We rent pick-and-place cells to machine shops and packing lines, and their grippers come back knocked, dirty and due out again.
We need our own two-jaw pneumatic angular gripper for these cells.

1. Volume is 800 a year. It is a middle-priced product: purchase cost matters, but so does repair time.
2. Both jaws swing equally about one centre, 15° each. The part, not an internal stop, must stop them when they are parallel.
3. At 6 bar each jaw closes with 2.1 N m. With short fingers (force taken at the outer finger bolt) it lifts 1.2 kg by friction of 0.2 at 10 m/s².
4. If the air fails, a 1.2 kg part at rest must not drop.
5. It must open and close on any supply from 4.5 to 6.9 bar, through two M5 ports to ISO 16030 on one face.
6. It stays within 120 mm long and 50 x 75 mm across with the jaws open, and under 0.4 kg.
7. It survives a 175 N pull along its axis on one jaw, and an off-centre part that one jaw meets alone at full pressure.
8. It fits our plates. Rear: four M4 on a 28 mm square and two 3 mm dowels 32 mm apart. Side: four M4 on 31 x 20 mm and two 3 mm dowels 31 mm apart. Fingers take two M5 screws 11 mm apart on a jaw 13.5 mm wide.
9. It holds two of our magnetic switches, each a 6 mm wide block on a 7.4 x 3.3 mm foot. One face stays free for labels.
10. It works from -20 to 80 °C, in dust and coolant splash.
11. Our workshop changes the seals with hand tools and a simple fixture, without disturbing the jaw pivots.
12. The maker is a small machining shop. The volume will not pay for casting or moulding tools, and one fitter with an arbor press assembles the units.

---

**How much spring**

Two needs pull against each other. Holding the part without air asks for something that closes the jaws by itself, and opening at 4.5 bar limits how strong that can be.

A non-return valve could trap the closing air, but a leaking seal then drops the part slowly. Springs don't leak, and they add to the grip. So the cylinder is double acting, with springs on the closing side.

I put the drive point 12 mm from each jaw pivot. Allowing 25 N of seal drag and 90% linkage efficiency, each jaw gets (thrust - 25) x 0.9 x 12/2. For 2.1 N m I need 414 N of thrust.

- A 20 mm bore with an 8 mm rod pulls 0.6 x 264 mm² = 158 N at 6 bar. The springs must add 256 N, and at 4.5 bar the piston pushes only 141 N. It never opens.
- A 32 mm bore gives 452 N from air alone, enough torque, but it still needs something to hold the part and it is heavier.
- A 25 mm bore pulls 0.6 x 441 = 264 N, and springs of 150 N would do for the torque. But without air 1.2 kg needs 29.4 N a jaw at the outer finger bolt, 32 mm from the pivot, and that takes 29.4 x 32/(0.9 x 6) + 25 = 199 N of spring at parallel. At 4.5 bar the piston pushes 221 N, so after drag the springs may reach only 196 N open.
- A 28 mm bore pulls 0.6 x 565 = 339 N. At 4.5 bar the piston pushes 277 N, so the springs may reach 252 N open.

That window, from 199 N at parallel to 252 N open, can be hit at nominal values. Two nested springs give 204 N closed, 210 N at parallel and 235 N open, at 9.7 N/mm together. One spring of thicker wire could do the same, but with two, a broken outer spring still leaves 63 N.

The closing thrust is then 339 + 204 = 543 N, or 2.80 N m a jaw. At the outer finger bolt each jaw grips with 87 N.

**A pin in two forks**

The rod carries a hardened 4 mm cross pin, and each jaw has a slotted arm that rides on it. A rack on the rod with toothed jaws would give the same torque at the same 12 mm radius and would need cut teeth. Links would add pins and play. With the forks, a 3.2 mm stroke turns each jaw 15.1°.

The closed position puts the pin 0.6 mm behind the pivots, so the jaws can go atan(0.6/12) = 2.9° past parallel. Piston, rod, body, head and bumper can shift the pin by 0.35 mm together. The worst unit still goes about 1° past, so the part stops the jaws first.

The hard load case is one jaw meeting the part alone at 6.9 bar. Then 390 N of air and 210 N of spring, 600 N in all, act on one fork, or 7.2 N m. The fork's tine is 4 mm wide and, at its weakest section 3 mm from the pin, 2.98 mm high: 600 x 3 / 5.94 mm³ = 303 MPa. If the jaw is still wide open, it is 625 N on a longer arm: 625/cos 12.2° x 3.28 / 5.94 mm³ = 353 MPa. That suits a case-hardening steel, 16MnCr5, hardened where it slides. The rod is 420 stainless bar, ground to 7.96 mm to run in a bronze bush.

The offset load also tilts the rod, and 600 x 4.75/39, or about 73 N, lands on the piston's skirt. The skirt therefore has a PTFE film and never leaves the bore.

**Laying the linkage in**

A one-piece head with a milled slot would need cross holes through its cheeks for the pivots and the drive pin, and these would be open to dirt. I split the head on its centre plane into two identical halves. The fitter lays pins, jaws and rod into one half in plain sight and presses the other on. The pivots sit in blind holes, and a rib in each cheek shuts the drive pin in with 0.8 mm to spare. With one jaw loaded, the nearer end of a pivot pin carries about 485 N on 5 x 2.4 mm of aluminium, or 40 MPa.

The halves are milled from 6061 and anodised, because the jaws' steel hubs slide on the cheeks. A casting would save machining, but the volume rules out its tool.

**Everything through the front**

The rear face is a mounting face, so the bore is blind and everything enters from the front. The switch grooves are undercut and run the full length, which is what an extrusion die makes for little money. The body is therefore a sawn length of 6063 with the grooves in a 6 mm crown, then milled, bored and anodised. The side mounting face lies opposite the grooves. The ports have the third side and the labels the fourth.

The first 35 mm of the bore is opened to 30 mm. The piston seal passes the front port there without touching its edge, and the springs have room.

An aluminium rod guide closes this chamber. It holds the bush and the rod seal, centres the head by its flange and centres the springs on two steps. A turned spring seat carries their other ends and keeps their force off the magnet. Piston, guide and seat are all bar work on one lathe.

Nitrile bumpers, die cut from sheet, end both strokes. The rear one could seal off the middle of the piston at rest. The remaining 473 mm² would push only 213 N at 4.5 bar, about what the springs push back. A 2 mm cross hole lets air in behind it.

Bought parts are the dowel pins, screws, bush, seals and bonded ring magnet. The gripper has no cable of its own. Hoses and switch leads run outside, and the valve and throttles belong to the cell.

**Putting it together and taking it apart**

1. The drive pin is pressed through the rod. Rod seal, bush and outer ring are fitted to the guide, and the guide goes onto the rod from the piston end.
2. The linkage is closed up in the head, with no spring fitted.
3. The head stands on its front in a nest that holds the jaws shut. Bumper, springs and seat go over the rod. The seat is 4.5 mm onto the rod before it meets the free springs.
4. The piston, with its seals and magnet already on, is pressed down about 21 mm against some 205 N and screwed on, and the rear bumper is pushed in. The springs are now captive.
5. The whole cartridge slides into the body, and four M3 screws hold it.

At 6.9 bar the chamber pushes the guide out with 453 N. The springs add 204 N and the axial pull 175 N, on average 208 N a screw. The pull acts 16.4 mm off the axis, which adds 175 x 16.4/(2 x 27) = 53 N to each of the nearer two: 261 N, or 52 MPa.

**Against the list**

- **Volume, cost and maker:** an extrusion die and steel-rule dies are the only form tools. Not costed, nor is repair time worked out; both are due before release.
- **Swing:** met at nominal sizes, 15.1° a jaw, with 1° or more past parallel. Each 0.1 mm lost from the stroke costs 0.5°, and tolerances can take 0.6 mm, so the worst unit misses 15° by nearly 3°. This stays open until the front bumper is matched to each unit, as the nominal stroke has only 0.02 mm to spare.
- **Torque:** 2.80 N m at 6 bar where 2.1 is asked, met by calculation. The friction figures are estimates to be tested.
- **Lifting 1.2 kg at 10 m/s²:** needs 23.8 N of friction, and 2 x 0.2 x 87 gives 34.8 N. Met by calculation with short fingers, with 46% in hand. Longer ones lose grip in proportion.
- **Air failure:** not shown for a friction grip with short fingers. After linkage and seal friction the springs give (210 - 25) x 0.9 x 6/32 = 31 N a jaw where 29.4 N is needed. That is only 6% in hand, so to be tested. Until it is, I rate friction grip without air at 0.4 kg, and heavier parts need fingers that cradle them. Longer fingers lose grip in proportion. Stronger springs would use up the opening margin, so if the test fails, the bore must grow with them.
- **Supply:** not shown at the low end. With the drag I assume, it opens at (235 + 25)/616 mm² = 4.2 bar. That leaves only 17 N at 4.5 bar, so opening is to be tested, above all at -20 °C with stiff grease. Closing is helped by the springs.
- **Size:** met, 108.7 mm long closed (limit 120), 42 mm over the crown (50) and 66.6 mm across the open jaws (75).
- **Mass:** I budgeted 340 g, and the pieces add up to about 370 g. Met by estimate, 30 g under the limit.
- **Pull and off-centre part:** met by calculation for a single hit, with 353 MPa in the fork (core yield about 600 MPa), about 282 MPa at the rod's pin hole (yield 600 MPa) and 52 MPa in the head screws before preload. Fatigue at the notches and the screws' torque are still to be worked out.
- **Interfaces:** met, with the plates' hole patterns as asked, jaws 13.5 mm wide and switch grooves 7.6 x 3.5 mm behind a 6.2 mm mouth. The magnet moves only 3.2 mm between open and closed, so the two switches sit side by side in separate grooves. Their switching points are to be tested.
- **Temperature:** nitrile suits the range. To be tested at both ends.
- **Dust and coolant:** not shown, and the weak spot. The jaw slots are open and have no wiper. A 3 mm hole in the front lets grease in to the drive pin, but wear in grinding dust is to be tested, and the guide needs a rod wiper.
- **Seal change:** the cartridge comes out whole, and the guide lifts off once the piston is held down and unscrewed. The pivots stay shut. The rod seal sits behind a pressed bush, so the workshop should exchange the guide as a unit. The buyer has yet to agree to that; if not, the bush must be made removable.

design.py (build123d, millimetres) builds the pieces and their assembly, and ends with product, the parts list, where each made piece names the folder of its shop programs. Its other words: bodies: what moves as one, the first standing still; joins: how the copies of a body hold; joints: a tree, each at 0 in the pose drawn; stops: copies that meet at the end of a range; loops: pins that close a linkage; springs: their two ends; order: each copy with the way it comes from, and how far; show: about six seconds of the product at work; stands: false if it is held, hung or bolted down; mounted: what a wall, door or bench holds; along: threaded on before the wire is fixed; yearly: how many are made in a year; spec: the ratings, loads, sizes and flows of such a product; drives: what moves each axis; tools: tool points with their payload; tolerances: datums, sizes and fits that matter, by piece.

FILE: design.py
"""Two-jaw pneumatic angular gripper: 28 mm bore, 30 degrees, double acting, closed by springs.

Z runs up the bore, X along the pivots toward the switch grooves, Y the way the jaws open.
Heights are measured from the joint face between body and head.
"""
import math

from build123d import *


# Holes and fits
LEAD_IN, DRILL_POINT, REAM_STOCK, REAM_ROOM = 0.3, 118, 0.2, 0.6
PRESS, STEEL_PRESS, SLIP = 0.02, 0.01, 0.03  # under a bought pin's size in aluminium and in steel, and over it
PITCH = {3: 0.5, 4: 0.7, 5: 0.8}  # ISO metric coarse
TAP_LEAD, TAP_ROOM = 2.2, 1.6  # pitches: from the full thread to the tap's tip, and on to the end of the drilling

# Body: an extrusion with a grooved crown
BODY_W, BODY_D, BODY_L = 36, 39.5, 57
EDGE_R = 1
CROWN_H = 6
# T grooves for the series' own switches: a block 6 wide on a foot 7.4 x 3.3, which its screw jacks up against the lips
GROOVE_Y, GROOVE_MOUTH, GROOVE_W = 5.1, 6.2, 7.6
GROOVE_FLOOR, GROOVE_LIP, GROOVE_R = 18.3, 21.8, 0.4
BORE_D, BORE_DEPTH = 28, 52.5
CHAMBER_D, CHAMBER_DEPTH = 30, 35  # spring chamber: the piston seal passes the front port untouched
SEAL_LEAD, SEAL_LEAD_ANGLE = 0.5, 30
PORT_X, FRONT_PORT_Z, REAR_PORT_Z = 8.5, 7, 49  # the piston seal stops short of the rear port
PORT_THREAD = 4.7  # full thread of an ISO 16030 port M5 x 0.8, for studs up to 4 long
PORT_DRILL, AIR_WAY = 11, 2  # depth that takes both ports through the wall, and the least way left for the air
MOUNT_THREAD = 7  # full thread M4
REAR_PITCH, REAR_DOWEL_Y = 28, 16
SIDE_Z, SIDE_PITCH_Y, SIDE_PITCH_Z = 28, 31, 20
MOUNT_DOWEL_DEPTH = 3  # 3 H7, for ISO 2338 dowels

# Head: two like halves, pressed together on the pivot pins until they meet on the centre plane
HEAD_SPAN, HEAD_L, FLARE_L, HEAD_R = 52, 26.5, 9.5, 5.5
BASE_T, SEAM_BREAK = 6.5, 0.2
BRIDGE_L, BRIDGE_T, BRIDGE_SINK, BRIDGE_R = 33, 1.7, 0.8, 0.7  # spaces the cheeks, set back between the jaws
GREASE_HOLE_D = 3
ROD_CLEAR_D = 13  # its rim traps the bush
POCKET_FLOOR, POCKET_Z, POCKET_W, POCKET_L, POCKET_R = 16.5, -9.5, 16, 11, 3.2
CROSS_POCKET_W, CROSS_POCKET_L, FRONT_POCKET_Z = 21, 6.4, -20.6
RIB_X, RIB_WAY_W = 7.8, 6  # the rib between the pockets shuts the drive pin in, and clears the longest that ISO 8734 allows
SIDE_POCKET_Y, SIDE_POCKET_Z, SIDE_POCKET_W, SIDE_POCKET_L = 20.6, -15.5, 7.6, 16
SCREW_PITCH, SCREW_L, SCREW_CLEAR_D = 27, 30, 3.4  # ISO 4762 M3
SCREW_CBORE_D, SCREW_CBORE_DEPTH, SCREW_THREAD = 6.5, 3.5, 7.5
# The guide's flange centres the head, and one dowel in a radial slot clocks it
DOWEL_D, DOWEL_L, DOWEL_IN_BODY, DOWEL_R, DOWEL_ANGLE = 3, 8, 4.5, 19.5, 60
DOWEL_SLOT_W, DOWEL_SLOT_L, DOWEL_SLOT_DEPTH = 3.1, 3.7, 4.5

# Jaws and linkage
JAW_W, JAW_T, JAW_TIP, HEEL_R, THROAT_R = 13.5, 8, 51, 2.5, 3.5
FINGER_HOLE_END, FINGER_HOLE_PITCH = 4, 11  # M5, for the user's fingers
SIDE_PLAY = 0.1
LEVER, PIVOT_Z, HUB_R = 12, -15, 5
PIVOT_D, PIVOT_L, PIVOT_END_PLAY = 5, 20, 0.3  # ISO 8734
DRIVE_PIN_D, DRIVE_PIN_L = 4, 14  # ISO 8734
ARM_HOLE_D, ARM_HOLE_Y = 6.5, 8.5  # lightens the arm
FORK_L, FORK_R, FORK_PLAY, FORK_GAP, STEP_R = 14.5, 2, 0.05, 0.25, 0.5
FORK_ROOT, FORK_RELIEF_D = 10, 4.5  # run-out for the grinding wheel
FORK_LEAD = 0.4  # at the mouth, and on the side from which the pin comes in
STROKE, PIN_RISE = 3.2, 0.6  # closed, the drive pin stands PIN_RISE behind the pivots

# Rod, guide and piston
ROD_D, ROD_PLAY, ROD_NOSE = 8, 0.04, 4.5
TANG_T, TANG_BACK = 5, 7
SOCKET_DEPTH, ROD_THREAD = 7.5, 7
FLANGE_D, FLANGE_T, FLANGE_PLAY, FLANGE_END_PLAY, FLANGE_RELIEF_D = 32, 2, 0.15, 0.15, 25
GUIDE_PLAY, GUIDE_L, GUIDE_GROOVE_Z, GUIDE_STEP_Z, GUIDE_CLEAR_D = 0.05, 5.5, 1.8, 11, 8.5
BUSH_D, BUSH_L, BUSH_FLANGE_D, BUSH_FLANGE_T = 12, 8, 16, 2  # ISO 2795
BUSH_PRESS, BUSH_SINK = 0.04, 0.2  # the bush is sold s7, for an H7 seat, and lies just under the guide's face
CUP_L, CUP_LIP, CUP_ROOM = 3, 0.25, 0.5
CORD, SEAL_GROOVE_W, PISTON_GROOVE_D, GUIDE_GROOVE_D = 1.78, 2.5, 24.85, 27.2  # AS568 four-lobed rings, squeezed 11% and 21%
# The skirt is the rod's second bearing: 73 N, or 0.8 MPa, while one jaw alone bears on the part
PISTON_PLAY, PISTON_SKIRT, PISTON_LAND, PISTON_L, PISTON_BOSS_D = 0.15, 3.5, 1.4, 16, 16
PISTON_NOSE_D, PISTON_NOSE_L, NOSE_PLAY, NOSE_END_PLAY = 13, 2.5, 0.1, 0.2  # centres the piston in the spring seat
PISTON_SCREW_L, PISTON_SCREW_Z, PISTON_CLEAR_D, PISTON_CBORE_D = 10, 11, 4.5, 8
SOCKET_RING_CORD, SOCKET_GLAND_D, SOCKET_GLAND_L = 1, 9.6, 1.4  # O-ring round the rod in the socket's mouth
VENT_D, VENT_Z = 2, 12.8  # lets air in behind the rear bumper
MAGNET_D, MAGNET_BORE, MAGNET_T, MAGNET_PLAY = 24, 18, 3, 0.2
BUMPER_D, BUMPER_BORE, BUMPER_T = 13.5, 7.5, 1.5
BUMPER_SINK, BUMPER_RECESS_D, BARB_D, BARB_T = 0.9, 13.3, 12.7, 0.3  # the piston's lip bites into the rear bumper
SEAT_L, SEAT_FLANGE_T, SEAT_STEP_L, SEAT_BORE = 18, 1.5, 3.5, 8.1  # so long that it is 4.5 on the rod before it meets the free springs
OUTER_PILOT_D, INNER_PILOT_D = 18.8, 14
OUTER_SPRING = {"wire": 2.4, "outer": 24, "active_coils": 5, "free_length": 50}
INNER_SPRING = {"wire": 1.6, "outer": 17.5, "active_coils": 5.5, "free_length": 41}

# Ratings
WORKING_BAR, MAX_BAR = 6, 6.9
SEAL_DRAG, LINK_EFFICIENCY = 25, 0.9  # N; both greased
SHEAR_MODULUS = 81500  # MPa, spring wire

# Labels, left blank
LABEL_T = 0.1
TYPE_LABEL_W, TYPE_LABEL_H, TYPE_LABEL_R, TYPE_LABEL_Z = 34, 10.5, 1.5, (5.5, 16.6)
CAUTION_W, CAUTION_H, CAUTION_R, CAUTION_X, CAUTION_Z = 20, 8.5, 0.5, -2, 34.5

# Places that follow from the sizes
CHEEK_X = (JAW_W + SIDE_PLAY) / 2
PIVOT_FLOOR = PIVOT_L / 2 + PIVOT_END_PLAY / 2
JAW_OUTER = HEAD_SPAN / 2 - LEVER
JAW_L = JAW_TIP + PIVOT_Z
FINGER_HOLES = [FINGER_HOLE_END - JAW_L + k * FINGER_HOLE_PITCH for k in (0, 1)]
FORK_X = TANG_T / 2 + FORK_GAP
FORK_SLOT = DRIVE_PIN_D + FORK_PLAY
DRIVE_PIN_Z = PIVOT_Z + PIN_RISE
PISTON_Z = BORE_DEPTH - BUMPER_T + BUMPER_SINK - PISTON_L
SEAT_Z = PISTON_Z - SEAT_L
GUIDE_Z = -FLANGE_END_PLAY  # the springs hold the guide's flange down on the head; the guide's own heights count from the flange's back
GUIDE_END_Z = SEAT_Z - BUMPER_T - STROKE - GUIDE_Z
BUSH_Z = BUSH_SINK - FLANGE_T
GLAND_END_Z = BUSH_Z + BUSH_L + CUP_L + CUP_ROOM
ROD_END = PISTON_Z + SOCKET_DEPTH - DRIVE_PIN_Z
SPIGOT_L = MAGNET_T + MAGNET_PLAY
PISTON_GROOVE_Z = SPIGOT_L + PISTON_SKIRT
PISTON_BOSS_Z = PISTON_GROOVE_Z + SEAL_GROOVE_W + PISTON_LAND
OUTER_Z, INNER_Z = GUIDE_Z + GUIDE_L, GUIDE_Z + GUIDE_STEP_Z
OUTER_FITTED = PISTON_Z - SEAT_FLANGE_T - OUTER_Z
INNER_FITTED = PISTON_Z - SEAT_FLANGE_T - SEAT_STEP_L - INNER_Z
SEAL_LEAD_L = SEAL_LEAD / math.tan(math.radians(SEAL_LEAD_ANGLE))
SCREWS = [(sx * SCREW_PITCH / 2, sy * SCREW_PITCH / 2) for sx, sy in ((1, 1), (1, -1), (-1, -1), (-1, 1))]
DOWEL = (DOWEL_R * math.cos(math.radians(DOWEL_ANGLE)), DOWEL_R * math.sin(math.radians(DOWEL_ANGLE)))
CROSS_POCKETS = (POCKET_Z + (POCKET_L - CROSS_POCKET_L) / 2, FRONT_POCKET_Z)
BRIDGE_Z = BRIDGE_SINK + BRIDGE_T - HEAD_L
RECESS_D, RECESS_DEPTH = FLANGE_D + FLANGE_PLAY, FLANGE_T + FLANGE_END_PLAY
REAR_MOUNTS = [(sx * REAR_PITCH / 2, sy * REAR_PITCH / 2) for sx, sy in ((1, 1), (1, -1), (-1, -1), (-1, 1))]
REAR_DOWELS = [(0, REAR_DOWEL_Y), (0, -REAR_DOWEL_Y)]
SIDE_MOUNTS = [(sy * SIDE_PITCH_Y / 2, SIDE_Z + sz * SIDE_PITCH_Z / 2) for sy, sz in ((1, 1), (1, -1), (-1, -1), (-1, 1))]
SIDE_DOWELS = [(sy * SIDE_PITCH_Y / 2, SIDE_Z) for sy in (1, -1)]
PORTS = [(-PORT_X, FRONT_PORT_Z), (PORT_X, REAR_PORT_Z)]

# Each jaw swings 15 degrees. It closes 2.9 degrees past parallel, and 1 at the worst of all tolerances, so that the part stops it first
CLOSED = -math.degrees(math.atan(PIN_RISE / LEVER))
SWING = math.degrees(math.atan((STROKE - PIN_RISE) / LEVER)) - CLOSED
FACE_Z = -PIVOT_Z + JAW_L * math.cos(math.radians(CLOSED)) - JAW_OUTER * math.sin(math.radians(CLOSED))

DOWN = (Align.CENTER, Align.CENTER, Align.MAX)
UP = (Align.CENTER, Align.CENTER, Align.MIN)


def drilled_hole(d, depth):
    """A blind hole with its drill point, at the current locations."""
    Hole(d / 2, depth)
    with Locations((0, 0, -depth)):
        Cone(0, d / 2, d / 2 / math.tan(math.radians(DRILL_POINT / 2)), align=DOWN, mode=Mode.SUBTRACT)


def chamfered_hole(d, depth):
    CounterSinkHole(d / 2, d / 2 + LEAD_IN, depth, 90)


def recess(d, depth):
    """A shallow flat-bottomed seat with its lead-in."""
    Hole(d / 2, depth)
    Cone(d / 2, d / 2 + LEAD_IN, LEAD_IN, align=DOWN, mode=Mode.SUBTRACT)


def tap_depths(d, thread):
    """How deep the tap's tip and the drill go for that length of full thread."""
    return thread + TAP_LEAD * PITCH[d], thread + (TAP_LEAD + TAP_ROOM) * PITCH[d]


def tapped_hole(d, thread):
    tapped, drilled = tap_depths(d, thread)
    chamfered_hole(d, tapped)
    drilled_hole(d - PITCH[d], drilled)


def reamed_hole(d, depth):
    """Reamed to depth; the flat-bottomed pilot goes a little further."""
    chamfered_hole(d, depth)
    Hole((round(d) - REAM_STOCK) / 2, depth + REAM_ROOM)


def corner(sketch, x, y):
    return sketch.vertices().sort_by_distance((x, y, 0))[0]


def body_section():
    x, y = BODY_W / 2, BODY_D / 2
    with BuildSketch() as section:
        with BuildLine():
            Polyline((x, y), (-x, y), (-x, -y), (x, -y))
            ThreePointArc((x, -y), (x + CROWN_H, 0), (x, y))
        make_face()
        fillet(section.vertices(), EDGE_R)
        with Locations((GROOVE_FLOOR, GROOVE_Y), (GROOVE_FLOOR, -GROOVE_Y)):
            RectangleRounded(GROOVE_LIP - GROOVE_FLOOR, GROOVE_W, GROOVE_R, align=(Align.MIN, Align.CENTER), mode=Mode.SUBTRACT)
            Rectangle(2 * CROWN_H, GROOVE_MOUTH, align=(Align.MIN, Align.CENTER), mode=Mode.SUBTRACT)
        fillet(section.vertices().filter_by_position(Axis.X, GROOVE_LIP + GROOVE_R, BODY_W), GROOVE_R)
    return section.sketch


def make_body():
    with BuildPart() as body:
        extrude(body_section(), BODY_L)
        # Blind cylinder bore behind the spring chamber, each with a lead-in for its seal
        with BuildSketch(Plane.XZ):
            Polygon((0, 0), (CHAMBER_D / 2 + SEAL_LEAD, 0), (CHAMBER_D / 2, SEAL_LEAD_L), (CHAMBER_D / 2, CHAMBER_DEPTH),
                    (BORE_D / 2 + SEAL_LEAD, CHAMBER_DEPTH), (BORE_D / 2, CHAMBER_DEPTH + SEAL_LEAD_L),
                    (BORE_D / 2, BORE_DEPTH), (0, BORE_DEPTH), align=None)
        revolve(axis=Axis.Z, mode=Mode.SUBTRACT)
        # Joint face: head screws and dowel
        with Locations(*[Plane((x, y, 0), z_dir=(0, 0, -1)) for x, y in SCREWS]):
            tapped_hole(3, SCREW_THREAD)
        with Locations(Plane((*DOWEL, 0), z_dir=(0, 0, -1))):
            reamed_hole(DOWEL_D - PRESS, DOWEL_IN_BODY)
        # Rear mounting face
        with Locations(*[(x, y, BODY_L) for x, y in REAR_MOUNTS]):
            tapped_hole(4, MOUNT_THREAD)
        with Locations(*[(x, y, BODY_L) for x, y in REAR_DOWELS]):
            reamed_hole(DOWEL_D, MOUNT_DOWEL_DEPTH)
        # Side mounting face
        with Locations(*[Plane((-BODY_W / 2, y, z), z_dir=(-1, 0, 0)) for y, z in SIDE_MOUNTS]):
            tapped_hole(4, MOUNT_THREAD)
        with Locations(*[Plane((-BODY_W / 2, y, z), z_dir=(-1, 0, 0)) for y, z in SIDE_DOWELS]):
            reamed_hole(DOWEL_D, MOUNT_DOWEL_DEPTH)
        # Air ports, both drilled through: the front one, into the spring chamber, closes the jaws; the rear one, behind the piston, opens them
        front, rear = (Plane((x, BODY_D / 2, z), z_dir=(0, 1, 0)) for x, z in PORTS)
        with Locations(front, rear):
            tapped_hole(5, PORT_THREAD)
            Hole((5 - PITCH[5]) / 2, PORT_DRILL)
    return body.part


def head_outline():
    """Seen along the pivots: Y across, Z up."""
    y0, y1 = BODY_D / 2, HEAD_SPAN / 2
    with BuildSketch() as outline:
        Polygon((y0, 0), (-y0, 0), (-y1, -FLARE_L), (-y1, -HEAD_L), (y1, -HEAD_L), (y1, -FLARE_L), align=None)
        fillet(outline.vertices().filter_by_position(Axis.Y, -HEAD_L, -FLARE_L), HEAD_R)
    return outline.sketch


def make_head_half():
    with BuildPart() as half:
        extrude(Plane.YZ * head_outline(), BODY_W / 2)
        fillet(half.faces().sort_by(Axis.X)[-1].edges().sort_by(Axis.Z)[:-1], EDGE_R)
        chamfer(half.faces().sort_by(Axis.X)[0].edges(), SEAM_BREAK)
        # Half of the jaw slot, round the bridge
        with BuildSketch(Plane.YZ):
            with Locations((0, -BASE_T)):
                Rectangle(2 * HEAD_SPAN, HEAD_L, align=(Align.CENTER, Align.MAX))
            with Locations((0, BRIDGE_Z)):
                RectangleRounded(BRIDGE_L, BRIDGE_T, BRIDGE_R, align=(Align.CENTER, Align.MAX), mode=Mode.SUBTRACT)
        extrude(amount=CHEEK_X, mode=Mode.SUBTRACT)
        # Pockets in the cheek, on both sides of the lands that guide the jaws' hubs
        with BuildSketch(Plane.YZ):
            with Locations((0, POCKET_Z)):
                RectangleRounded(POCKET_W, POCKET_L, POCKET_R)
            with Locations(*[(0, z) for z in CROSS_POCKETS]):
                SlotOverall(CROSS_POCKET_W, CROSS_POCKET_L)
            with Locations((SIDE_POCKET_Y, SIDE_POCKET_Z), (-SIDE_POCKET_Y, SIDE_POCKET_Z)):
                SlotOverall(SIDE_POCKET_L, SIDE_POCKET_W, rotation=90)
        extrude(amount=POCKET_FLOOR, mode=Mode.SUBTRACT)
        # Way for the drive pin's end, across the rib
        with BuildSketch(Plane.YZ):
            with Locations((0, (POCKET_Z + FRONT_POCKET_Z) / 2)):
                Rectangle(RIB_WAY_W, POCKET_Z - FRONT_POCKET_Z)
        extrude(amount=RIB_X, mode=Mode.SUBTRACT)
        # Blind pivot holes: both pins are pressed into both halves
        with Locations(*[Plane((CHEEK_X, y, PIVOT_Z), z_dir=(-1, 0, 0)) for y in (LEVER, -LEVER)]):
            reamed_hole(PIVOT_D - PRESS, PIVOT_FLOOR - CHEEK_X)
        # Base: recess that centres on the guide's flange, way for the rod, slot for the dowel
        recess(RECESS_D, RECESS_DEPTH)
        Hole(ROD_CLEAR_D / 2, BASE_T)
        with BuildSketch():
            with Locations(DOWEL):
                SlotOverall(DOWEL_SLOT_L, DOWEL_SLOT_W, rotation=DOWEL_ANGLE)
        extrude(amount=-DOWEL_SLOT_DEPTH, mode=Mode.SUBTRACT)
        chamfer(half.edges(Select.LAST).group_by(Axis.Z)[-1], LEAD_IN)
        # Front: counterbored screws, and half of the grease hole
        with Locations(Plane((0, 0, -HEAD_L), x_dir=(1, 0, 0), z_dir=(0, 0, -1))):
            Hole(GREASE_HOLE_D / 2, BRIDGE_SINK + BRIDGE_T)
            with Locations(*SCREWS[:2]):
                CounterBoreHole(SCREW_CLEAR_D / 2, SCREW_CBORE_D / 2, SCREW_CBORE_DEPTH)
    return half.part


def jaw_outline():
    """Seen along the pivot: Y outward, Z up."""
    inner = JAW_OUTER - JAW_T
    with BuildSketch() as outline:
        Polygon((JAW_OUTER, HUB_R), (-FORK_L, HUB_R), (-FORK_L, -HUB_R), (inner, -HUB_R), (inner, -JAW_L), (JAW_OUTER, -JAW_L), align=None)
        fillet(corner(outline, JAW_OUTER, HUB_R), HEEL_R)
        fillet(corner(outline, inner, -HUB_R), THROAT_R)
        fillet(outline.vertices().group_by(Axis.X)[0], FORK_R)
    return outline.sketch


def make_jaw():
    with BuildPart() as jaw:
        extrude(Plane.YZ * jaw_outline(), JAW_W / 2, both=True)
        # The inner arm is thinned to pass beside the rod's tang
        with BuildSketch(Plane.XZ):
            with Locations((FORK_X, HUB_R)):
                RectangleRounded(JAW_W, FORK_L, STEP_R, align=(Align.MAX, Align.MIN))
        revolve(axis=Axis.X, revolution_arc=180, mode=Mode.SUBTRACT)
        # Fork for the drive pin, with a lead-in at its mouth
        with BuildSketch(Plane.YZ):
            with Locations((-FORK_ROOT, 0)):
                Rectangle(FORK_L, FORK_SLOT, align=(Align.MAX, Align.CENTER))
                Circle(FORK_RELIEF_D / 2)
            with Locations((-FORK_L, 0)):
                RegularPolygon(FORK_SLOT / 2 + FORK_LEAD, 4)
        extrude(amount=JAW_W, mode=Mode.SUBTRACT)
        # Lead-in on the fork's inner side
        with BuildSketch(Plane.YZ.offset(FORK_X)):
            with Locations((-FORK_L, 0)):
                SlotCenterToCenter(2 * (FORK_L - FORK_ROOT), FORK_SLOT + 2 * FORK_LEAD)
        extrude(amount=2 * FORK_LEAD, taper=45, mode=Mode.SUBTRACT)
        with Locations(Plane((-JAW_W / 2, ARM_HOLE_Y, 0), z_dir=(-1, 0, 0))):
            Hole(ARM_HOLE_D / 2)
        # Pivot bore, chamfered at both ends
        with Locations(*[Plane((s * JAW_W / 2, 0, 0), z_dir=(s, 0, 0)) for s in (1, -1)]):
            chamfered_hole(PIVOT_D + SLIP, JAW_W)
        with Locations(*[Plane((0, JAW_OUTER, z), z_dir=(0, 1, 0)) for z in FINGER_HOLES]):
            chamfered_hole(5, JAW_T)
    return jaw.part


def make_rod():
    r = (ROD_D - ROD_PLAY) / 2
    with BuildPart() as rod:
        # The piston end has a lead-in for the seals, and bottoms in the piston's socket
        with BuildSketch(Plane.XZ):
            Polygon((0, -ROD_NOSE), (r - LEAD_IN, -ROD_NOSE), (r, LEAD_IN - ROD_NOSE), (r, ROD_END - SEAL_LEAD_L),
                    (r - SEAL_LEAD / 2, ROD_END), (0, ROD_END), align=None)
        revolve(axis=Axis.Z)
        # Tang, with the press hole for the drive pin
        with Locations(*[(s * (TANG_T + ROD_D) / 2, 0, TANG_BACK) for s in (1, -1)]):
            Box(ROD_D, ROD_D, 2 * TANG_BACK, align=DOWN, mode=Mode.SUBTRACT)
        with Locations(Plane.YZ.offset(TANG_T / 2)):
            chamfered_hole(DRIVE_PIN_D - STEEL_PRESS, TANG_T)
        with Locations((0, 0, ROD_END)):
            tapped_hole(4, ROD_THREAD)
    return rod.part


def make_rod_guide():
    r, flange, c = (CHAMBER_D - GUIDE_PLAY) / 2, FLANGE_D / 2, LEAD_IN
    step, hub = OUTER_PILOT_D / 2, INNER_PILOT_D / 2
    with BuildPart() as guide:
        # Flange, pilot, and a centring step for each spring
        with BuildSketch(Plane.XZ):
            Polygon((0, -FLANGE_T), (flange - c, -FLANGE_T), (flange, c - FLANGE_T), (flange, 0), (r, 0), (r, GUIDE_L - c), (r - c, GUIDE_L),
                    (step, GUIDE_L), (step, GUIDE_STEP_Z - c), (step - c, GUIDE_STEP_Z), (hub, GUIDE_STEP_Z),
                    (hub, GUIDE_END_Z - c), (hub - c, GUIDE_END_Z), (0, GUIDE_END_Z), align=None)
            with Locations((GUIDE_GROOVE_D / 2, GUIDE_GROOVE_Z)):
                Rectangle(CORD, SEAL_GROOVE_W, align=Align.MIN, mode=Mode.SUBTRACT)
        revolve(axis=Axis.Z)
        # One bore seats the bush and, behind it, the rod seal
        with Locations(Plane((0, 0, -FLANGE_T), z_dir=(0, 0, -1))):
            CounterBoreHole(GUIDE_CLEAR_D / 2, FLANGE_RELIEF_D / 2, BUSH_SINK + BUSH_FLANGE_T)
        with Locations(Plane((0, 0, BUSH_Z + BUSH_FLANGE_T), z_dir=(0, 0, -1))):
            CounterSinkHole(BUSH_D / 2, BUSH_D / 2 + SEAL_LEAD, GLAND_END_Z - BUSH_Z - BUSH_FLANGE_T, 2 * SEAL_LEAD_ANGLE)
    return guide.part


def make_piston():
    r, spigot, boss, c = (BORE_D - PISTON_PLAY) / 2, (MAGNET_BORE - MAGNET_PLAY) / 2, PISTON_BOSS_D / 2, LEAD_IN
    nose, tip = PISTON_NOSE_D / 2, -PISTON_NOSE_L
    with BuildPart() as piston:
        # Nose, magnet spigot, skirt, seal groove and rear boss
        with BuildSketch(Plane.XZ):
            Polygon((0, tip), (nose - c, tip), (nose, tip + c), (nose, 0), (spigot - c, 0), (spigot, c), (spigot, SPIGOT_L), (r - c, SPIGOT_L), (r, SPIGOT_L + c),
                    (r, PISTON_BOSS_Z - c), (r - c, PISTON_BOSS_Z), (boss, PISTON_BOSS_Z), (boss, PISTON_L - c), (boss - c, PISTON_L), (0, PISTON_L), align=None)
            with Locations((PISTON_GROOVE_D / 2, PISTON_GROOVE_Z)):
                Rectangle(CORD, SEAL_GROOVE_W, align=Align.MIN, mode=Mode.SUBTRACT)
            # Recess for the rear bumper, undercut so that its lip is a barb
            with Locations((0, PISTON_L - BUMPER_SINK)):
                Rectangle(BARB_D / 2, BUMPER_SINK, align=Align.MIN, mode=Mode.SUBTRACT)
                Rectangle(BUMPER_RECESS_D / 2, BUMPER_SINK - BARB_T, align=Align.MIN, mode=Mode.SUBTRACT)
        revolve(axis=Axis.Z)
        # Socket for the rod, its mouth opened for the O-ring
        with Locations(Plane((0, 0, tip), z_dir=(0, 0, -1))):
            Hole(ROD_D / 2, PISTON_NOSE_L + SOCKET_DEPTH)
            chamfered_hole(SOCKET_GLAND_D, SOCKET_GLAND_L)
        # Screw seat and cross hole
        with Locations((0, 0, PISTON_L)):
            CounterBoreHole(PISTON_CLEAR_D / 2, PISTON_CBORE_D / 2, PISTON_L - PISTON_SCREW_Z)
        with Locations(Plane((boss, 0, VENT_Z), z_dir=(1, 0, 0))):
            Hole(VENT_D / 2, boss)
    return piston.part


def make_spring_seat():
    flange, step, hub, c = MAGNET_D / 2, OUTER_PILOT_D / 2, INNER_PILOT_D / 2, LEAD_IN
    flange_z = SEAT_L - SEAT_FLANGE_T
    step_z = flange_z - SEAT_STEP_L
    with BuildPart() as seat:
        with BuildSketch(Plane.XZ):
            Polygon((0, 0), (hub - c, 0), (hub, c), (hub, step_z), (step - c, step_z), (step, step_z + c), (step, flange_z),
                    (flange, flange_z), (flange, SEAT_L), (0, SEAT_L), align=None)
        revolve(axis=Axis.Z)
        with Locations(Plane((0, 0, 0), z_dir=(0, 0, -1))):
            chamfered_hole(SEAT_BORE, SEAT_L)
        # Recess for the piston's nose
        with Locations((0, 0, SEAT_L)):
            recess(PISTON_NOSE_D + NOSE_PLAY, PISTON_NOSE_L + NOSE_END_PLAY)
    return seat.part


def ring(outer, bore, length):
    with BuildPart() as part:
        with BuildSketch():
            Circle(outer / 2)
            Circle(bore / 2, mode=Mode.SUBTRACT)
        extrude(amount=length)
    return part.part


def make_bumper():
    return ring(BUMPER_D, BUMPER_BORE, BUMPER_T)


def make_outer_spring():
    return ring(OUTER_SPRING["outer"], OUTER_SPRING["outer"] - 2 * OUTER_SPRING["wire"], OUTER_FITTED)


def make_inner_spring():
    return ring(INNER_SPRING["outer"], INNER_SPRING["outer"] - 2 * INNER_SPRING["wire"], INNER_FITTED)


def label(width, height, radius):
    with BuildPart() as film:
        with BuildSketch():
            RectangleRounded(width, height, radius)
        extrude(amount=LABEL_T)
    return film.part


def make_type_label():
    return label(TYPE_LABEL_W, TYPE_LABEL_H, TYPE_LABEL_R)


def make_caution_label():
    return label(CAUTION_W, CAUTION_H, CAUTION_R)


# Bought parts

def make_magnet():
    return ring(MAGNET_D, MAGNET_BORE, MAGNET_T)


def make_bush():
    with BuildPart() as bush:
        Cylinder(BUSH_FLANGE_D / 2, BUSH_FLANGE_T, align=UP)
        Cylinder((BUSH_D + BUSH_PRESS) / 2, BUSH_L, align=UP)
        Hole(ROD_D / 2)
        chamfer(bush.faces().sort_by(Axis.Z)[-1].edges(), LEAD_IN)
    return bush.part


def make_rod_seal():
    """U-cup, its lips toward the air."""
    a, b = ROD_D / 2, BUSH_D / 2
    lip = (b - a) / 3
    with BuildPart() as cup:
        with BuildSketch(Plane.XZ):
            Polygon((a, 0), (b, 0), (b, CUP_L / 2), (b + CUP_LIP, CUP_L), (b + CUP_LIP - lip, CUP_L), (b - lip, CUP_L / 2),
                    (a + lip, CUP_L / 2), (a - CUP_LIP + lip, CUP_L), (a - CUP_LIP, CUP_L), (a, CUP_L / 2), align=None)
        revolve(axis=Axis.Z)
    return cup.part


def lobed_ring(groove_d):
    """Four-lobed ring, as it lies on the floor of its groove."""
    lobe = CORD / 5
    with BuildPart() as seal:
        with BuildSketch(Plane.XZ):
            with Locations(((groove_d + CORD) / 2, 0)):
                Rectangle(CORD - lobe, CORD - lobe)
                with GridLocations(CORD - 2 * lobe, CORD - 2 * lobe, 2, 2):
                    Circle(lobe)
        revolve(axis=Axis.Z)
    return seal.part


def make_piston_seal():
    return lobed_ring(PISTON_GROOVE_D)


def make_guide_seal():
    return lobed_ring(GUIDE_GROOVE_D)


def make_socket_ring():
    with BuildPart() as seal:
        Torus((ROD_D + SOCKET_RING_CORD) / 2, SOCKET_RING_CORD / 2)
    return seal.part


def dowel(d, length):
    with BuildPart() as pin:
        Cylinder(d / 2, length, align=UP)
        chamfer(pin.edges().filter_by(GeomType.CIRCLE), d / 10)
    return pin.part


def cap_screw(d, length, head_d, key):
    """ISO 4762"""
    with BuildPart() as screw:
        Cylinder(head_d / 2, d, align=UP)
        chamfer(screw.edges().sort_by(Axis.Z)[-1], d / 10)
        Cylinder(d / 2, length, align=DOWN)
        chamfer(screw.edges().sort_by(Axis.Z)[0], d / 8)
        with BuildSketch(Plane.XY.offset(d)):
            RegularPolygon(key / 2, 6, major_radius=False)
        extrude(amount=-0.6 * d, mode=Mode.SUBTRACT)
    return screw.part


def height(z):
    """A place on the bore's axis."""
    return Pos(0, 0, FACE_Z + z)

if __name__ == "__main__":
    face = height(0)
    sides = (face, face * Rot(0, 0, 180))
    on_label_face = face * Pos(0, -BODY_D / 2, 0) * Rot(90, 0, 0)
    head_half, jaw, bumper, type_label = make_head_half(), make_jaw(), make_bumper(), make_type_label()
    pivot_pin, head_screw = dowel(PIVOT_D, PIVOT_L), cap_screw(3, SCREW_L, 5.5, 2.5)
    assembly = Compound(children=[
        face * make_body(),  # Body-1
        *[side * head_half for side in sides],  # Head half
        *[side * Pos(0, LEVER, PIVOT_Z) * Rot(CLOSED, 0, 0) * jaw for side in sides],  # Jaw
        *[face * Pos(PIVOT_FLOOR, y, PIVOT_Z) * Rot(0, -90, 0) * pivot_pin for y in (LEVER, -LEVER)],  # Pivot pin
        face * Pos(*DOWEL, DOWEL_IN_BODY - DOWEL_L) * dowel(DOWEL_D, DOWEL_L),  # Head dowel-1
        *[face * Pos(x, y, SCREW_CBORE_DEPTH - HEAD_L) * Rot(180, 0, 0) * head_screw for x, y in SCREWS],  # Head screw with thread lock
        height(GUIDE_Z) * make_rod_guide(),  # Rod guide-1
        height(GUIDE_Z + GUIDE_GROOVE_Z + SEAL_GROOVE_W / 2) * make_guide_seal(),  # Guide seal-1
        height(GUIDE_Z + BUSH_Z) * make_bush(),  # Rod bush-1
        height(GUIDE_Z + BUSH_Z + BUSH_L) * make_rod_seal(),  # Rod seal-1
        height(DRIVE_PIN_Z) * make_rod(),  # Piston rod-1
        height(DRIVE_PIN_Z) * Pos(DRIVE_PIN_L / 2, 0, 0) * Rot(0, -90, 0) * dowel(DRIVE_PIN_D, DRIVE_PIN_L),  # Drive pin-1
        height(OUTER_Z) * make_outer_spring(),  # Outer spring-1
        height(INNER_Z) * make_inner_spring(),  # Inner spring-1
        height(SEAT_Z - BUMPER_T) * bumper,  # Bumper-1
        height(SEAT_Z) * make_spring_seat(),  # Spring seat-1
        height(PISTON_Z + MAGNET_PLAY) * make_magnet(),  # Ring magnet-1
        height(PISTON_Z) * make_piston(),  # Piston-1
        height(PISTON_Z + PISTON_GROOVE_Z + SEAL_GROOVE_W / 2) * make_piston_seal(),  # Piston seal-1
        height(PISTON_Z - PISTON_NOSE_L + SOCKET_GLAND_L - SOCKET_RING_CORD / 2) * make_socket_ring(),  # Socket O-ring-1
        height(PISTON_Z + PISTON_SCREW_Z) * cap_screw(4, PISTON_SCREW_L, 7, 3),  # Piston screw with thread lock-1
        height(BORE_DEPTH - BUMPER_T) * bumper,  # Bumper-2
        *[on_label_face * Pos(0, z) * type_label for z in TYPE_LABEL_Z],  # Type label
        on_label_face * Pos(CAUTION_X, CAUTION_Z) * make_caution_label(),  # Caution label-1
    ])


def point(x, y, z):
    return [x, y, FACE_Z + z]


def grip_point(side):
    """The outer finger hole, on the inner face of the jaw on that side."""
    p = (Pos(0, LEVER, PIVOT_Z) * Rot(CLOSED, 0, 0) * Pos(0, JAW_OUTER - JAW_T, FINGER_HOLES[0])).position
    return point(0, side * p.Y, p.Z)


def spring_force(stroke):
    """Of both springs, in N, with the piston so far out."""
    return sum(SHEAR_MODULUS * s["wire"] ** 4 / (8 * (s["outer"] - s["wire"]) ** 3 * s["active_coils"]) * (s["free_length"] - fitted + stroke)
               for s, fitted in ((OUTER_SPRING, OUTER_FITTED), (INNER_SPRING, INNER_FITTED)))


def round_fit(d, z, size, **more):
    """A toleranced diameter about the piece's Z axis."""
    return {"at": [d / 2, 0, z], "size": size, **more}


def level(r, z, band=0.05):
    """A toleranced face square to the piece's Z axis."""
    return {"at": [r, 0, z], "place": band}


def jaw_torque(thrust):
    """N mm on each jaw from a thrust at the piston, after the friction of seals and linkage."""
    return round((thrust - SEAL_DRAG) * LINK_EFFICIENCY * LEVER / 2, -1)


BORE_AREA = math.pi / 4 * BORE_D ** 2
RING_AREA = BORE_AREA - math.pi / 4 * ROD_D ** 2
AIR_OPENS, AIR_CLOSES = int(WORKING_BAR / 10 * BORE_AREA), int(WORKING_BAR / 10 * RING_AREA)
PEAK_CLOSES = int(MAX_BAR / 10 * RING_AREA)
GRIP_THRUST = AIR_CLOSES + int(spring_force(0))
BLOCKED_TORQUE = round((PEAK_CLOSES + spring_force(PIN_RISE)) * LEVER / 1000, 1)  # N m on a jaw that meets the part alone

ABOVE, BELOW, SEAM_SIDE = [0, 0, 1], [0, 0, -1], [-1, 0, 0]
PORT_MOUTHS = [point(x, BODY_D / 2 - 1, z) for x, z in PORTS]
HEAD_SCREWS = [f"Head screw with thread lock-{k}" for k in (1, 2, 3, 4)]

product = {
    "name": "Pneumatic angular gripper, 28 mm bore",
    "yearly": 800,
    "pieces": {
        "Body": {"folder": "body", "material": "aluminium 6063-T6", "finish": "anodised aluminium"},
        "Head half": {"folder": "head_half", "material": "aluminium 6061-T6", "finish": "black anodised"},
        "Jaw": {"folder": "jaw", "material": "case-hardening steel 16MnCr5", "finish": "steel"},  # satin nickel plate
        "Piston rod": {"folder": "rod", "material": "stainless steel 420", "finish": "stainless steel"},  # bar as sold hardened and tempered, yield 600 MPa
        "Rod guide": {"folder": "rod_guide", "material": "aluminium 6061-T6", "finish": "aluminium"},
        "Piston": {"folder": "piston", "material": "aluminium 6061-T6", "finish": "aluminium"},  # the skirt has a PTFE film, softer than the bore
        "Spring seat": {"folder": "spring_seat", "material": "aluminium 6061-T6", "finish": "aluminium"},
        "Outer spring": {"folder": "outer_spring", "material": "spring steel", "finish": "blackened steel"},
        "Inner spring": {"folder": "inner_spring", "material": "spring steel", "finish": "blackened steel"},
        "Bumper": {"folder": "bumper", "material": "rubber NBR", "finish": "black rubber"},
        "Type label": {"folder": "type_label", "material": "PET", "finish": "#d9d7dc plastic"},
        "Caution label": {"folder": "caution_label", "material": "PET", "finish": "#e3dc14 plastic"},
        "Pivot pin": {"bought": "ISO 8734 dowel pin 5 m6 x 20, hardened and ground", "material": "bearing steel 100Cr6", "finish": "steel"},
        "Drive pin": {"bought": "ISO 8734 dowel pin 4 m6 x 14, hardened and ground", "material": "bearing steel 100Cr6", "finish": "steel"},
        "Head dowel": {"bought": "ISO2338 3x8"},
        "Head screw with thread lock": {"bought": "ISO4762 M3x30"},
        "Piston screw with thread lock": {"bought": "ISO4762 M4x10"},
        "Rod bush": {"bought": "ISO 2795 flanged bush 8 x 12 x 8, oil-filled sintered bronze", "material": "sintered bronze", "finish": "bronze"},
        "Rod seal": {"bought": "U-cup rod seal 8 x 12 x 3, NBR 80", "material": "rubber NBR", "finish": "black rubber"},
        "Piston seal": {"bought": "X-ring seal 25.12 x 1.78 (AS568-022), NBR 70", "material": "rubber NBR", "finish": "black rubber"},
        "Guide seal": {"bought": "X-ring seal 26.70 x 1.78 (AS568-023), NBR 70", "material": "rubber NBR", "finish": "black rubber"},
        "Socket O-ring": {"bought": "ORING 8x1", "material": "rubber NBR"},
        "Ring magnet": {"bought": "ring magnet 24 x 18 x 3, bonded neodymium, axial", "material": "bonded neodymium", "finish": "dark grey plastic", "grams": 3.5},
    },
    "bodies": {
        "frame": ["Body-1"],
        "piston": ["Piston-1", "Piston rod-1", "Drive pin-1", "Piston seal-1", "Piston screw with thread lock-1", "Ring magnet-1",
                   "Socket O-ring-1", "Spring seat-1", "Bumper-1", "Bumper-2"],
        "far jaw": ["Jaw-1"],
        "near jaw": ["Jaw-2"],
    },
    "joins": [
        ["Head dowel-1", "Body-1", "press"],
        ["Pivot pin-1", "Head half-1", "press"], ["Pivot pin-2", "Head half-1", "press"],
        ["Pivot pin-1", "Head half-2", "press"], ["Pivot pin-2", "Head half-2", "press"],
        ["Ring magnet-1", "Piston-1", "glue"],
        ["Rod bush-1", "Rod guide-1", "press"], ["Drive pin-1", "Piston rod-1", "press"],
        ["Bumper-1", "Piston rod-1", "press"], ["Bumper-2", "Piston-1", "press"],  # one stretched over the rod, one pushed past the barb
        ["Type label-1", "Body-1", "glue"], ["Type label-2", "Body-1", "glue"], ["Caution label-1", "Body-1", "glue"],
    ],
    "joints": [
        {"name": "stroke", "type": "slide", "on": "frame", "moves": "piston", "at": point(0, 0, PISTON_Z), "axis": BELOW, "range": [0, STROKE]},
        {"name": "far jaw", "type": "hinge", "on": "frame", "moves": "far jaw", "at": point(0, LEVER, PIVOT_Z), "axis": [1, 0, 0], "range": [0, SWING]},
        {"name": "near jaw", "type": "hinge", "on": "frame", "moves": "near jaw", "at": point(0, -LEVER, PIVOT_Z), "axis": [-1, 0, 0], "range": [0, SWING]},
    ],
    "loops": [
        {"between": [name, "piston"], "type": "slot", "at": point(side * (FORK_X + DRIVE_PIN_L / 2) / 2, 0, DRIVE_PIN_Z), "axis": [1, 0, 0],
         "along": [0, side * math.cos(math.radians(CLOSED)), math.sin(math.radians(CLOSED))]}
        for name, side in (("far jaw", 1), ("near jaw", -1))
    ],
    "stops": [
        {"joint": "stroke", "at": 0, "between": ["Bumper-2", "Body-1"]},
        {"joint": "stroke", "at": STROKE, "between": ["Bumper-1", "Rod guide-1"]},
    ],
    # Together 204 N with the jaws closed, 210 N at parallel and 235 N open, which 3.8 bar balances; with the seals' drag it takes 4.2 bar
    "springs": [
        {"copy": "Outer spring-1", "from": ["frame", point(0, 0, OUTER_Z)], "to": ["piston", point(0, 0, OUTER_Z + OUTER_FITTED)]},
        {"copy": "Inner spring-1", "from": ["frame", point(0, 0, INNER_Z)], "to": ["piston", point(0, 0, INNER_Z + INNER_FITTED)]},
    ],
    # Supply: air at 4.5 to 6.9 bar from the machine's 5/2 valve, to the two M5 ports. Dumping it lets the springs close the jaws.
    # There is no electric rail, board or cable: the ring magnet works switches that the user may clamp in the grooves.
    # Rated and peak are the gripping stroke: air on the rod side at 6 and 6.9 bar, to which the springs add.
    # Net of the springs, 6 bar closes with 543 N and opens with 134 N.
    "drives": [{"joint": "stroke", "by": ["Body-1", "Piston-1"], "rated": AIR_CLOSES, "peak": PEAK_CLOSES, "speed": 300}],
    # The payload holds with air: at 6 bar each jaw grips with 87 N at the outer finger hole. The springs alone hold with 31 N a jaw, which just
    # keeps 1.2 kg at rest at a friction of 0.2. Until that is tested, friction grip without air is rated 0.4 kg, and heavier parts take cradling fingers.
    "tools": [{"on": "Jaw-2", "at": grip_point(-1), "payload_kg": 1.2}],  # the part hangs between the user's fingers on both jaws
    "order": [
        {"put": ["Body-1"]},
        {"put": ["Head dowel-1"], "from": BELOW, "travel": 10},
        {"group": "guide", "steps": [
            {"put": ["Rod guide-1"]},
            {"put": ["Rod seal-1"], "from": BELOW, "travel": 15},
            {"put": ["Rod bush-1"], "from": BELOW, "travel": 12},
            {"put": ["Guide seal-1"], "from": ABOVE, "travel": 25},
        ]},
        {"group": "piston", "steps": [
            {"put": ["Piston-1"]},
            {"put": ["Piston seal-1"], "from": ABOVE, "travel": 12},
            {"put": ["Socket O-ring-1"], "from": BELOW, "travel": 8},
            {"put": ["Ring magnet-1"], "from": BELOW, "travel": 6},
        ]},
        {"group": "rod", "steps": [
            {"put": ["Piston rod-1"]},
            {"put": ["Drive pin-1"], "from": [1, 0, 0], "travel": 14},
            {"put": ["@guide"], "from": ABOVE, "travel": 52},
        ]},
        # The linkage is laid into one half, seam up, in plain sight and with no spring on it; the other half is pressed on until the seam shuts
        {"group": "head", "steps": [
            {"put": ["Head half-1"]},
            {"put": ["Pivot pin-1", "Pivot pin-2"], "from": SEAM_SIDE, "travel": 15},
            {"put": ["Jaw-1"], "from": SEAM_SIDE, "travel": 20},
            {"put": ["@rod"], "from": SEAM_SIDE, "travel": 30},
            {"put": ["Jaw-2"], "from": SEAM_SIDE, "travel": 20},
            {"put": ["Head half-2"], "from": SEAM_SIDE, "travel": 30},
        ]},
        # The head stands on its front in a nest that holds the jaws shut. The seat starts on the rod above the free springs and takes the
        # piston's nose; the piston is pushed down 21 mm, with 205 N, and screwed on. Let go, the jaws rest on the bridge and the springs stay captive.
        {"group": "cartridge", "steps": [
            {"put": ["@head"]},
            {"put": ["Bumper-1"], "from": ABOVE, "travel": 30},
            {"put": ["Inner spring-1", "Outer spring-1"], "from": ABOVE, "travel": 40},
            {"put": ["Spring seat-1"], "from": ABOVE, "travel": 28},
            {"put": ["@piston"], "from": ABOVE, "travel": 28},
            {"put": ["Piston screw with thread lock-1"], "from": ABOVE, "travel": 20},
            {"put": ["Bumper-2"], "from": ABOVE, "travel": 5},
        ]},
        {"put": ["@cartridge"], "from": BELOW, "travel": 58},
        {"put": HEAD_SCREWS, "from": BELOW, "travel": 36},
        {"put": ["Type label-1", "Type label-2", "Caution label-1"], "from": [0, -1, 0], "travel": 10},
    ],
    "show": [
        {"move": {"stroke": STROKE}, "seconds": 1.2},
        {"move": {"stroke": 0}, "seconds": 1.2},
        {"move": {"stroke": STROKE}, "seconds": 0.6},
        {"move": {"stroke": PIN_RISE}, "seconds": 1.4},
        {"move": {"stroke": STROKE}, "seconds": 0.8},
        {"move": {"stroke": 0}, "seconds": 0.8},
    ],
    # Closed, the drive pin's height strays by 0.35 at most: 0.05 each on body, piston, rod and head, and 0.15 on the rear bumper
    "tolerances": {
        "Body": {"general": "ISO 2768-mK", "datums": [[-(CHAMBER_D + BODY_W) / 4, 0, 0], [CHAMBER_D / 2, 0, GUIDE_L]], "features": [
            round_fit(CHAMBER_D, GUIDE_L, "H7", ra=0.8), round_fit(BORE_D, PISTON_Z + PISTON_GROOVE_Z, "H7", position=0.02, ra=0.4),
            level(BUMPER_D / 3, BORE_DEPTH), {"at": [*DOWEL, DOWEL_IN_BODY / 2], "size": "H7", "position": 0.05},
            *[{"at": [x, y, SCREW_THREAD / 2], "position": 0.1} for x, y in SCREWS],
            *[{"at": [x, y, BODY_L - MOUNT_DOWEL_DEPTH / 2], "size": "H7", "position": 0.05} for x, y in REAR_DOWELS],
            *[{"at": [(MOUNT_DOWEL_DEPTH - BODY_W) / 2, y, z], "size": "H7", "position": 0.05} for y, z in SIDE_DOWELS]]},
        "Head half": {"general": "ISO 2768-mK", "datums": [[0, BODY_D / 2 - 1, -BASE_T / 2], [BODY_W / 4, 1 - BODY_D / 2, 0]], "features": [
            {"at": [CHEEK_X, LEVER, PIVOT_Z - HUB_R], "place": 0.02},
            *[{"at": [(CHEEK_X + PIVOT_FLOOR) / 2, y, PIVOT_Z], "size": "H6", "position": 0.02} for y in (LEVER, -LEVER)],
            round_fit(RECESS_D, -RECESS_DEPTH / 2, "H8", position=0.05), level(FLANGE_RELIEF_D / 2, -RECESS_DEPTH),
            {"at": [*[v * (1 + DOWEL_SLOT_L / 2 / DOWEL_R) for v in DOWEL], -DOWEL_SLOT_DEPTH / 2], "size": "H9"},
            *[{"at": [x, y, -BASE_T], "position": 0.1} for x, y in SCREWS[:2]]]},
        "Jaw": {"general": "ISO 2768-mK", "features": [
            {"at": [0, (PIVOT_D + SLIP) / 2, 0], "size": "H6", "ra": 0.4},
            *[{"at": [s * JAW_W / 2, HUB_R - 1, 0], "place": 0.01} for s in (1, -1)],
            *[{"at": [JAW_W / 3, -LEVER, s * FORK_SLOT / 2], "place": 0.01} for s in (1, -1)],
            {"at": [FORK_X, -LEVER, HUB_R - 1.5], "place": 0.05}]},
        "Piston rod": {"general": "ISO 2768-mK", "datums": [[3, 0, ROD_END], [(ROD_D - ROD_PLAY) / 2, 0, ROD_END / 2]], "features": [
            round_fit(ROD_D - ROD_PLAY, ROD_END / 2, "h6", ra=0.2),
            {"at": [0, (DRIVE_PIN_D - STEEL_PRESS) / 2, 0], "size": "H6", "position": 0.1},
            *[{"at": [s * TANG_T / 2, 0, TANG_BACK / 2], "place": 0.05} for s in (1, -1)]]},
        "Rod guide": {"general": "ISO 2768-mK", "datums": [[(FLANGE_D + FLANGE_RELIEF_D) / 4, 0, -FLANGE_T], [(CHAMBER_D - GUIDE_PLAY) / 2, 0, GUIDE_GROOVE_Z / 2]], "features": [
            round_fit(CHAMBER_D - GUIDE_PLAY, GUIDE_GROOVE_Z / 2, "h7"), round_fit(FLANGE_D, -FLANGE_T / 2, "h8", position=0.02),
            round_fit(GUIDE_GROOVE_D, GUIDE_GROOVE_Z + SEAL_GROOVE_W / 2, "h9", ra=0.8), round_fit(BUSH_D, BUSH_Z + BUSH_L / 2, "H7", position=0.03, ra=0.8),
            level((FLANGE_D + CHAMBER_D) / 4, 0), level(BUMPER_D / 2 - 1, GUIDE_END_Z)]},
        "Piston": {"general": "ISO 2768-mK", "datums": [[(ROD_D + PISTON_CLEAR_D) / 4, 0, SOCKET_DEPTH], [ROD_D / 2, 0, SOCKET_DEPTH / 2]], "features": [
            round_fit(ROD_D, SOCKET_DEPTH / 2, "H7"), round_fit(BORE_D - PISTON_PLAY, SPIGOT_L + PISTON_SKIRT / 2, "h7", position=0.02, ra=0.8),
            round_fit(PISTON_GROOVE_D, PISTON_GROOVE_Z + SEAL_GROOVE_W / 2, "h8", position=0.02, ra=0.8),
            round_fit(SOCKET_GLAND_D, SOCKET_GLAND_L / 2 - PISTON_NOSE_L, "H9", ra=0.8),
            round_fit(PISTON_NOSE_D, -PISTON_NOSE_L / 2, "h9"), round_fit(MAGNET_BORE - MAGNET_PLAY, SPIGOT_L / 2, "h9"),
            level(PISTON_NOSE_D / 2 + 1, 0), level(PISTON_CBORE_D / 2 + 1, PISTON_L - BUMPER_SINK)]},
        "Spring seat": {"general": "ISO 2768-mK", "datums": [[PISTON_NOSE_D / 2 + 1, 0, SEAT_L], [SEAT_BORE / 2, 0, SEAT_L / 2]], "features": [
            round_fit(SEAT_BORE, SEAT_L / 2, "H11"), round_fit(PISTON_NOSE_D + NOSE_PLAY, SEAT_L - PISTON_NOSE_L / 2, "H9"), level(BUMPER_D / 2 - 1, 0)]},
        "Bumper": {"datums": [[BUMPER_D / 2 - 1, 0, 0]], "features": [level(BUMPER_D / 2 - 1, BUMPER_T, 0.15)]},
    },
    "stands": False,
    "mounted": ["Body-1"],
    "spec": {
        "grams": 370,
        "celsius": [-20, 80],
        "mates": [["Body-1", "M5"], ["Body-1", "M4"], ["Jaw-1", "M5"], ["Jaw-2", "M5"]],
        # Each jaw's torque at 6 bar: 0.6 N m as the air opens it against the springs, and 2.8 N m as air and springs close it
        "work": [{"drive": "stroke", "by": "fluid", "out": jaw_name, "travel": 15, "newtons": jaw_torque(net), "rated": rated}
                 for rated, net in ((AIR_OPENS, AIR_OPENS - spring_force(STROKE)), (GRIP_THRUST, GRIP_THRUST)) for jaw_name in ("far jaw", "near jaw")],
        # Each port opens into its own chamber, and the piston shuts one off from the other all through the stroke
        "flows": [*[{"of": "air", "bar": MAX_BAR, "in": mouth, "out": point(x, BORE_D / 2 - 5, z), "bore": AIR_WAY} for mouth, (x, z) in zip(PORT_MOUTHS, PORTS)],
                  {"of": "air", "bar": MAX_BAR, "in": PORT_MOUTHS[1], "out": PORT_MOUTHS[0], "shut": {"stroke": STROKE}}],
        # Full pressure, a pull along the bore, and the whole thrust of air and springs on either jaw
        "loads": [{"in": "Body-1", "bar": MAX_BAR}, {"on": "Jaw-2", "newtons": 175, "way": BELOW, "at": grip_point(-1)},
                  {"joint": "near jaw", "newton_metres": BLOCKED_TORQUE}, {"joint": "far jaw", "newton_metres": BLOCKED_TORQUE}],
    },
}
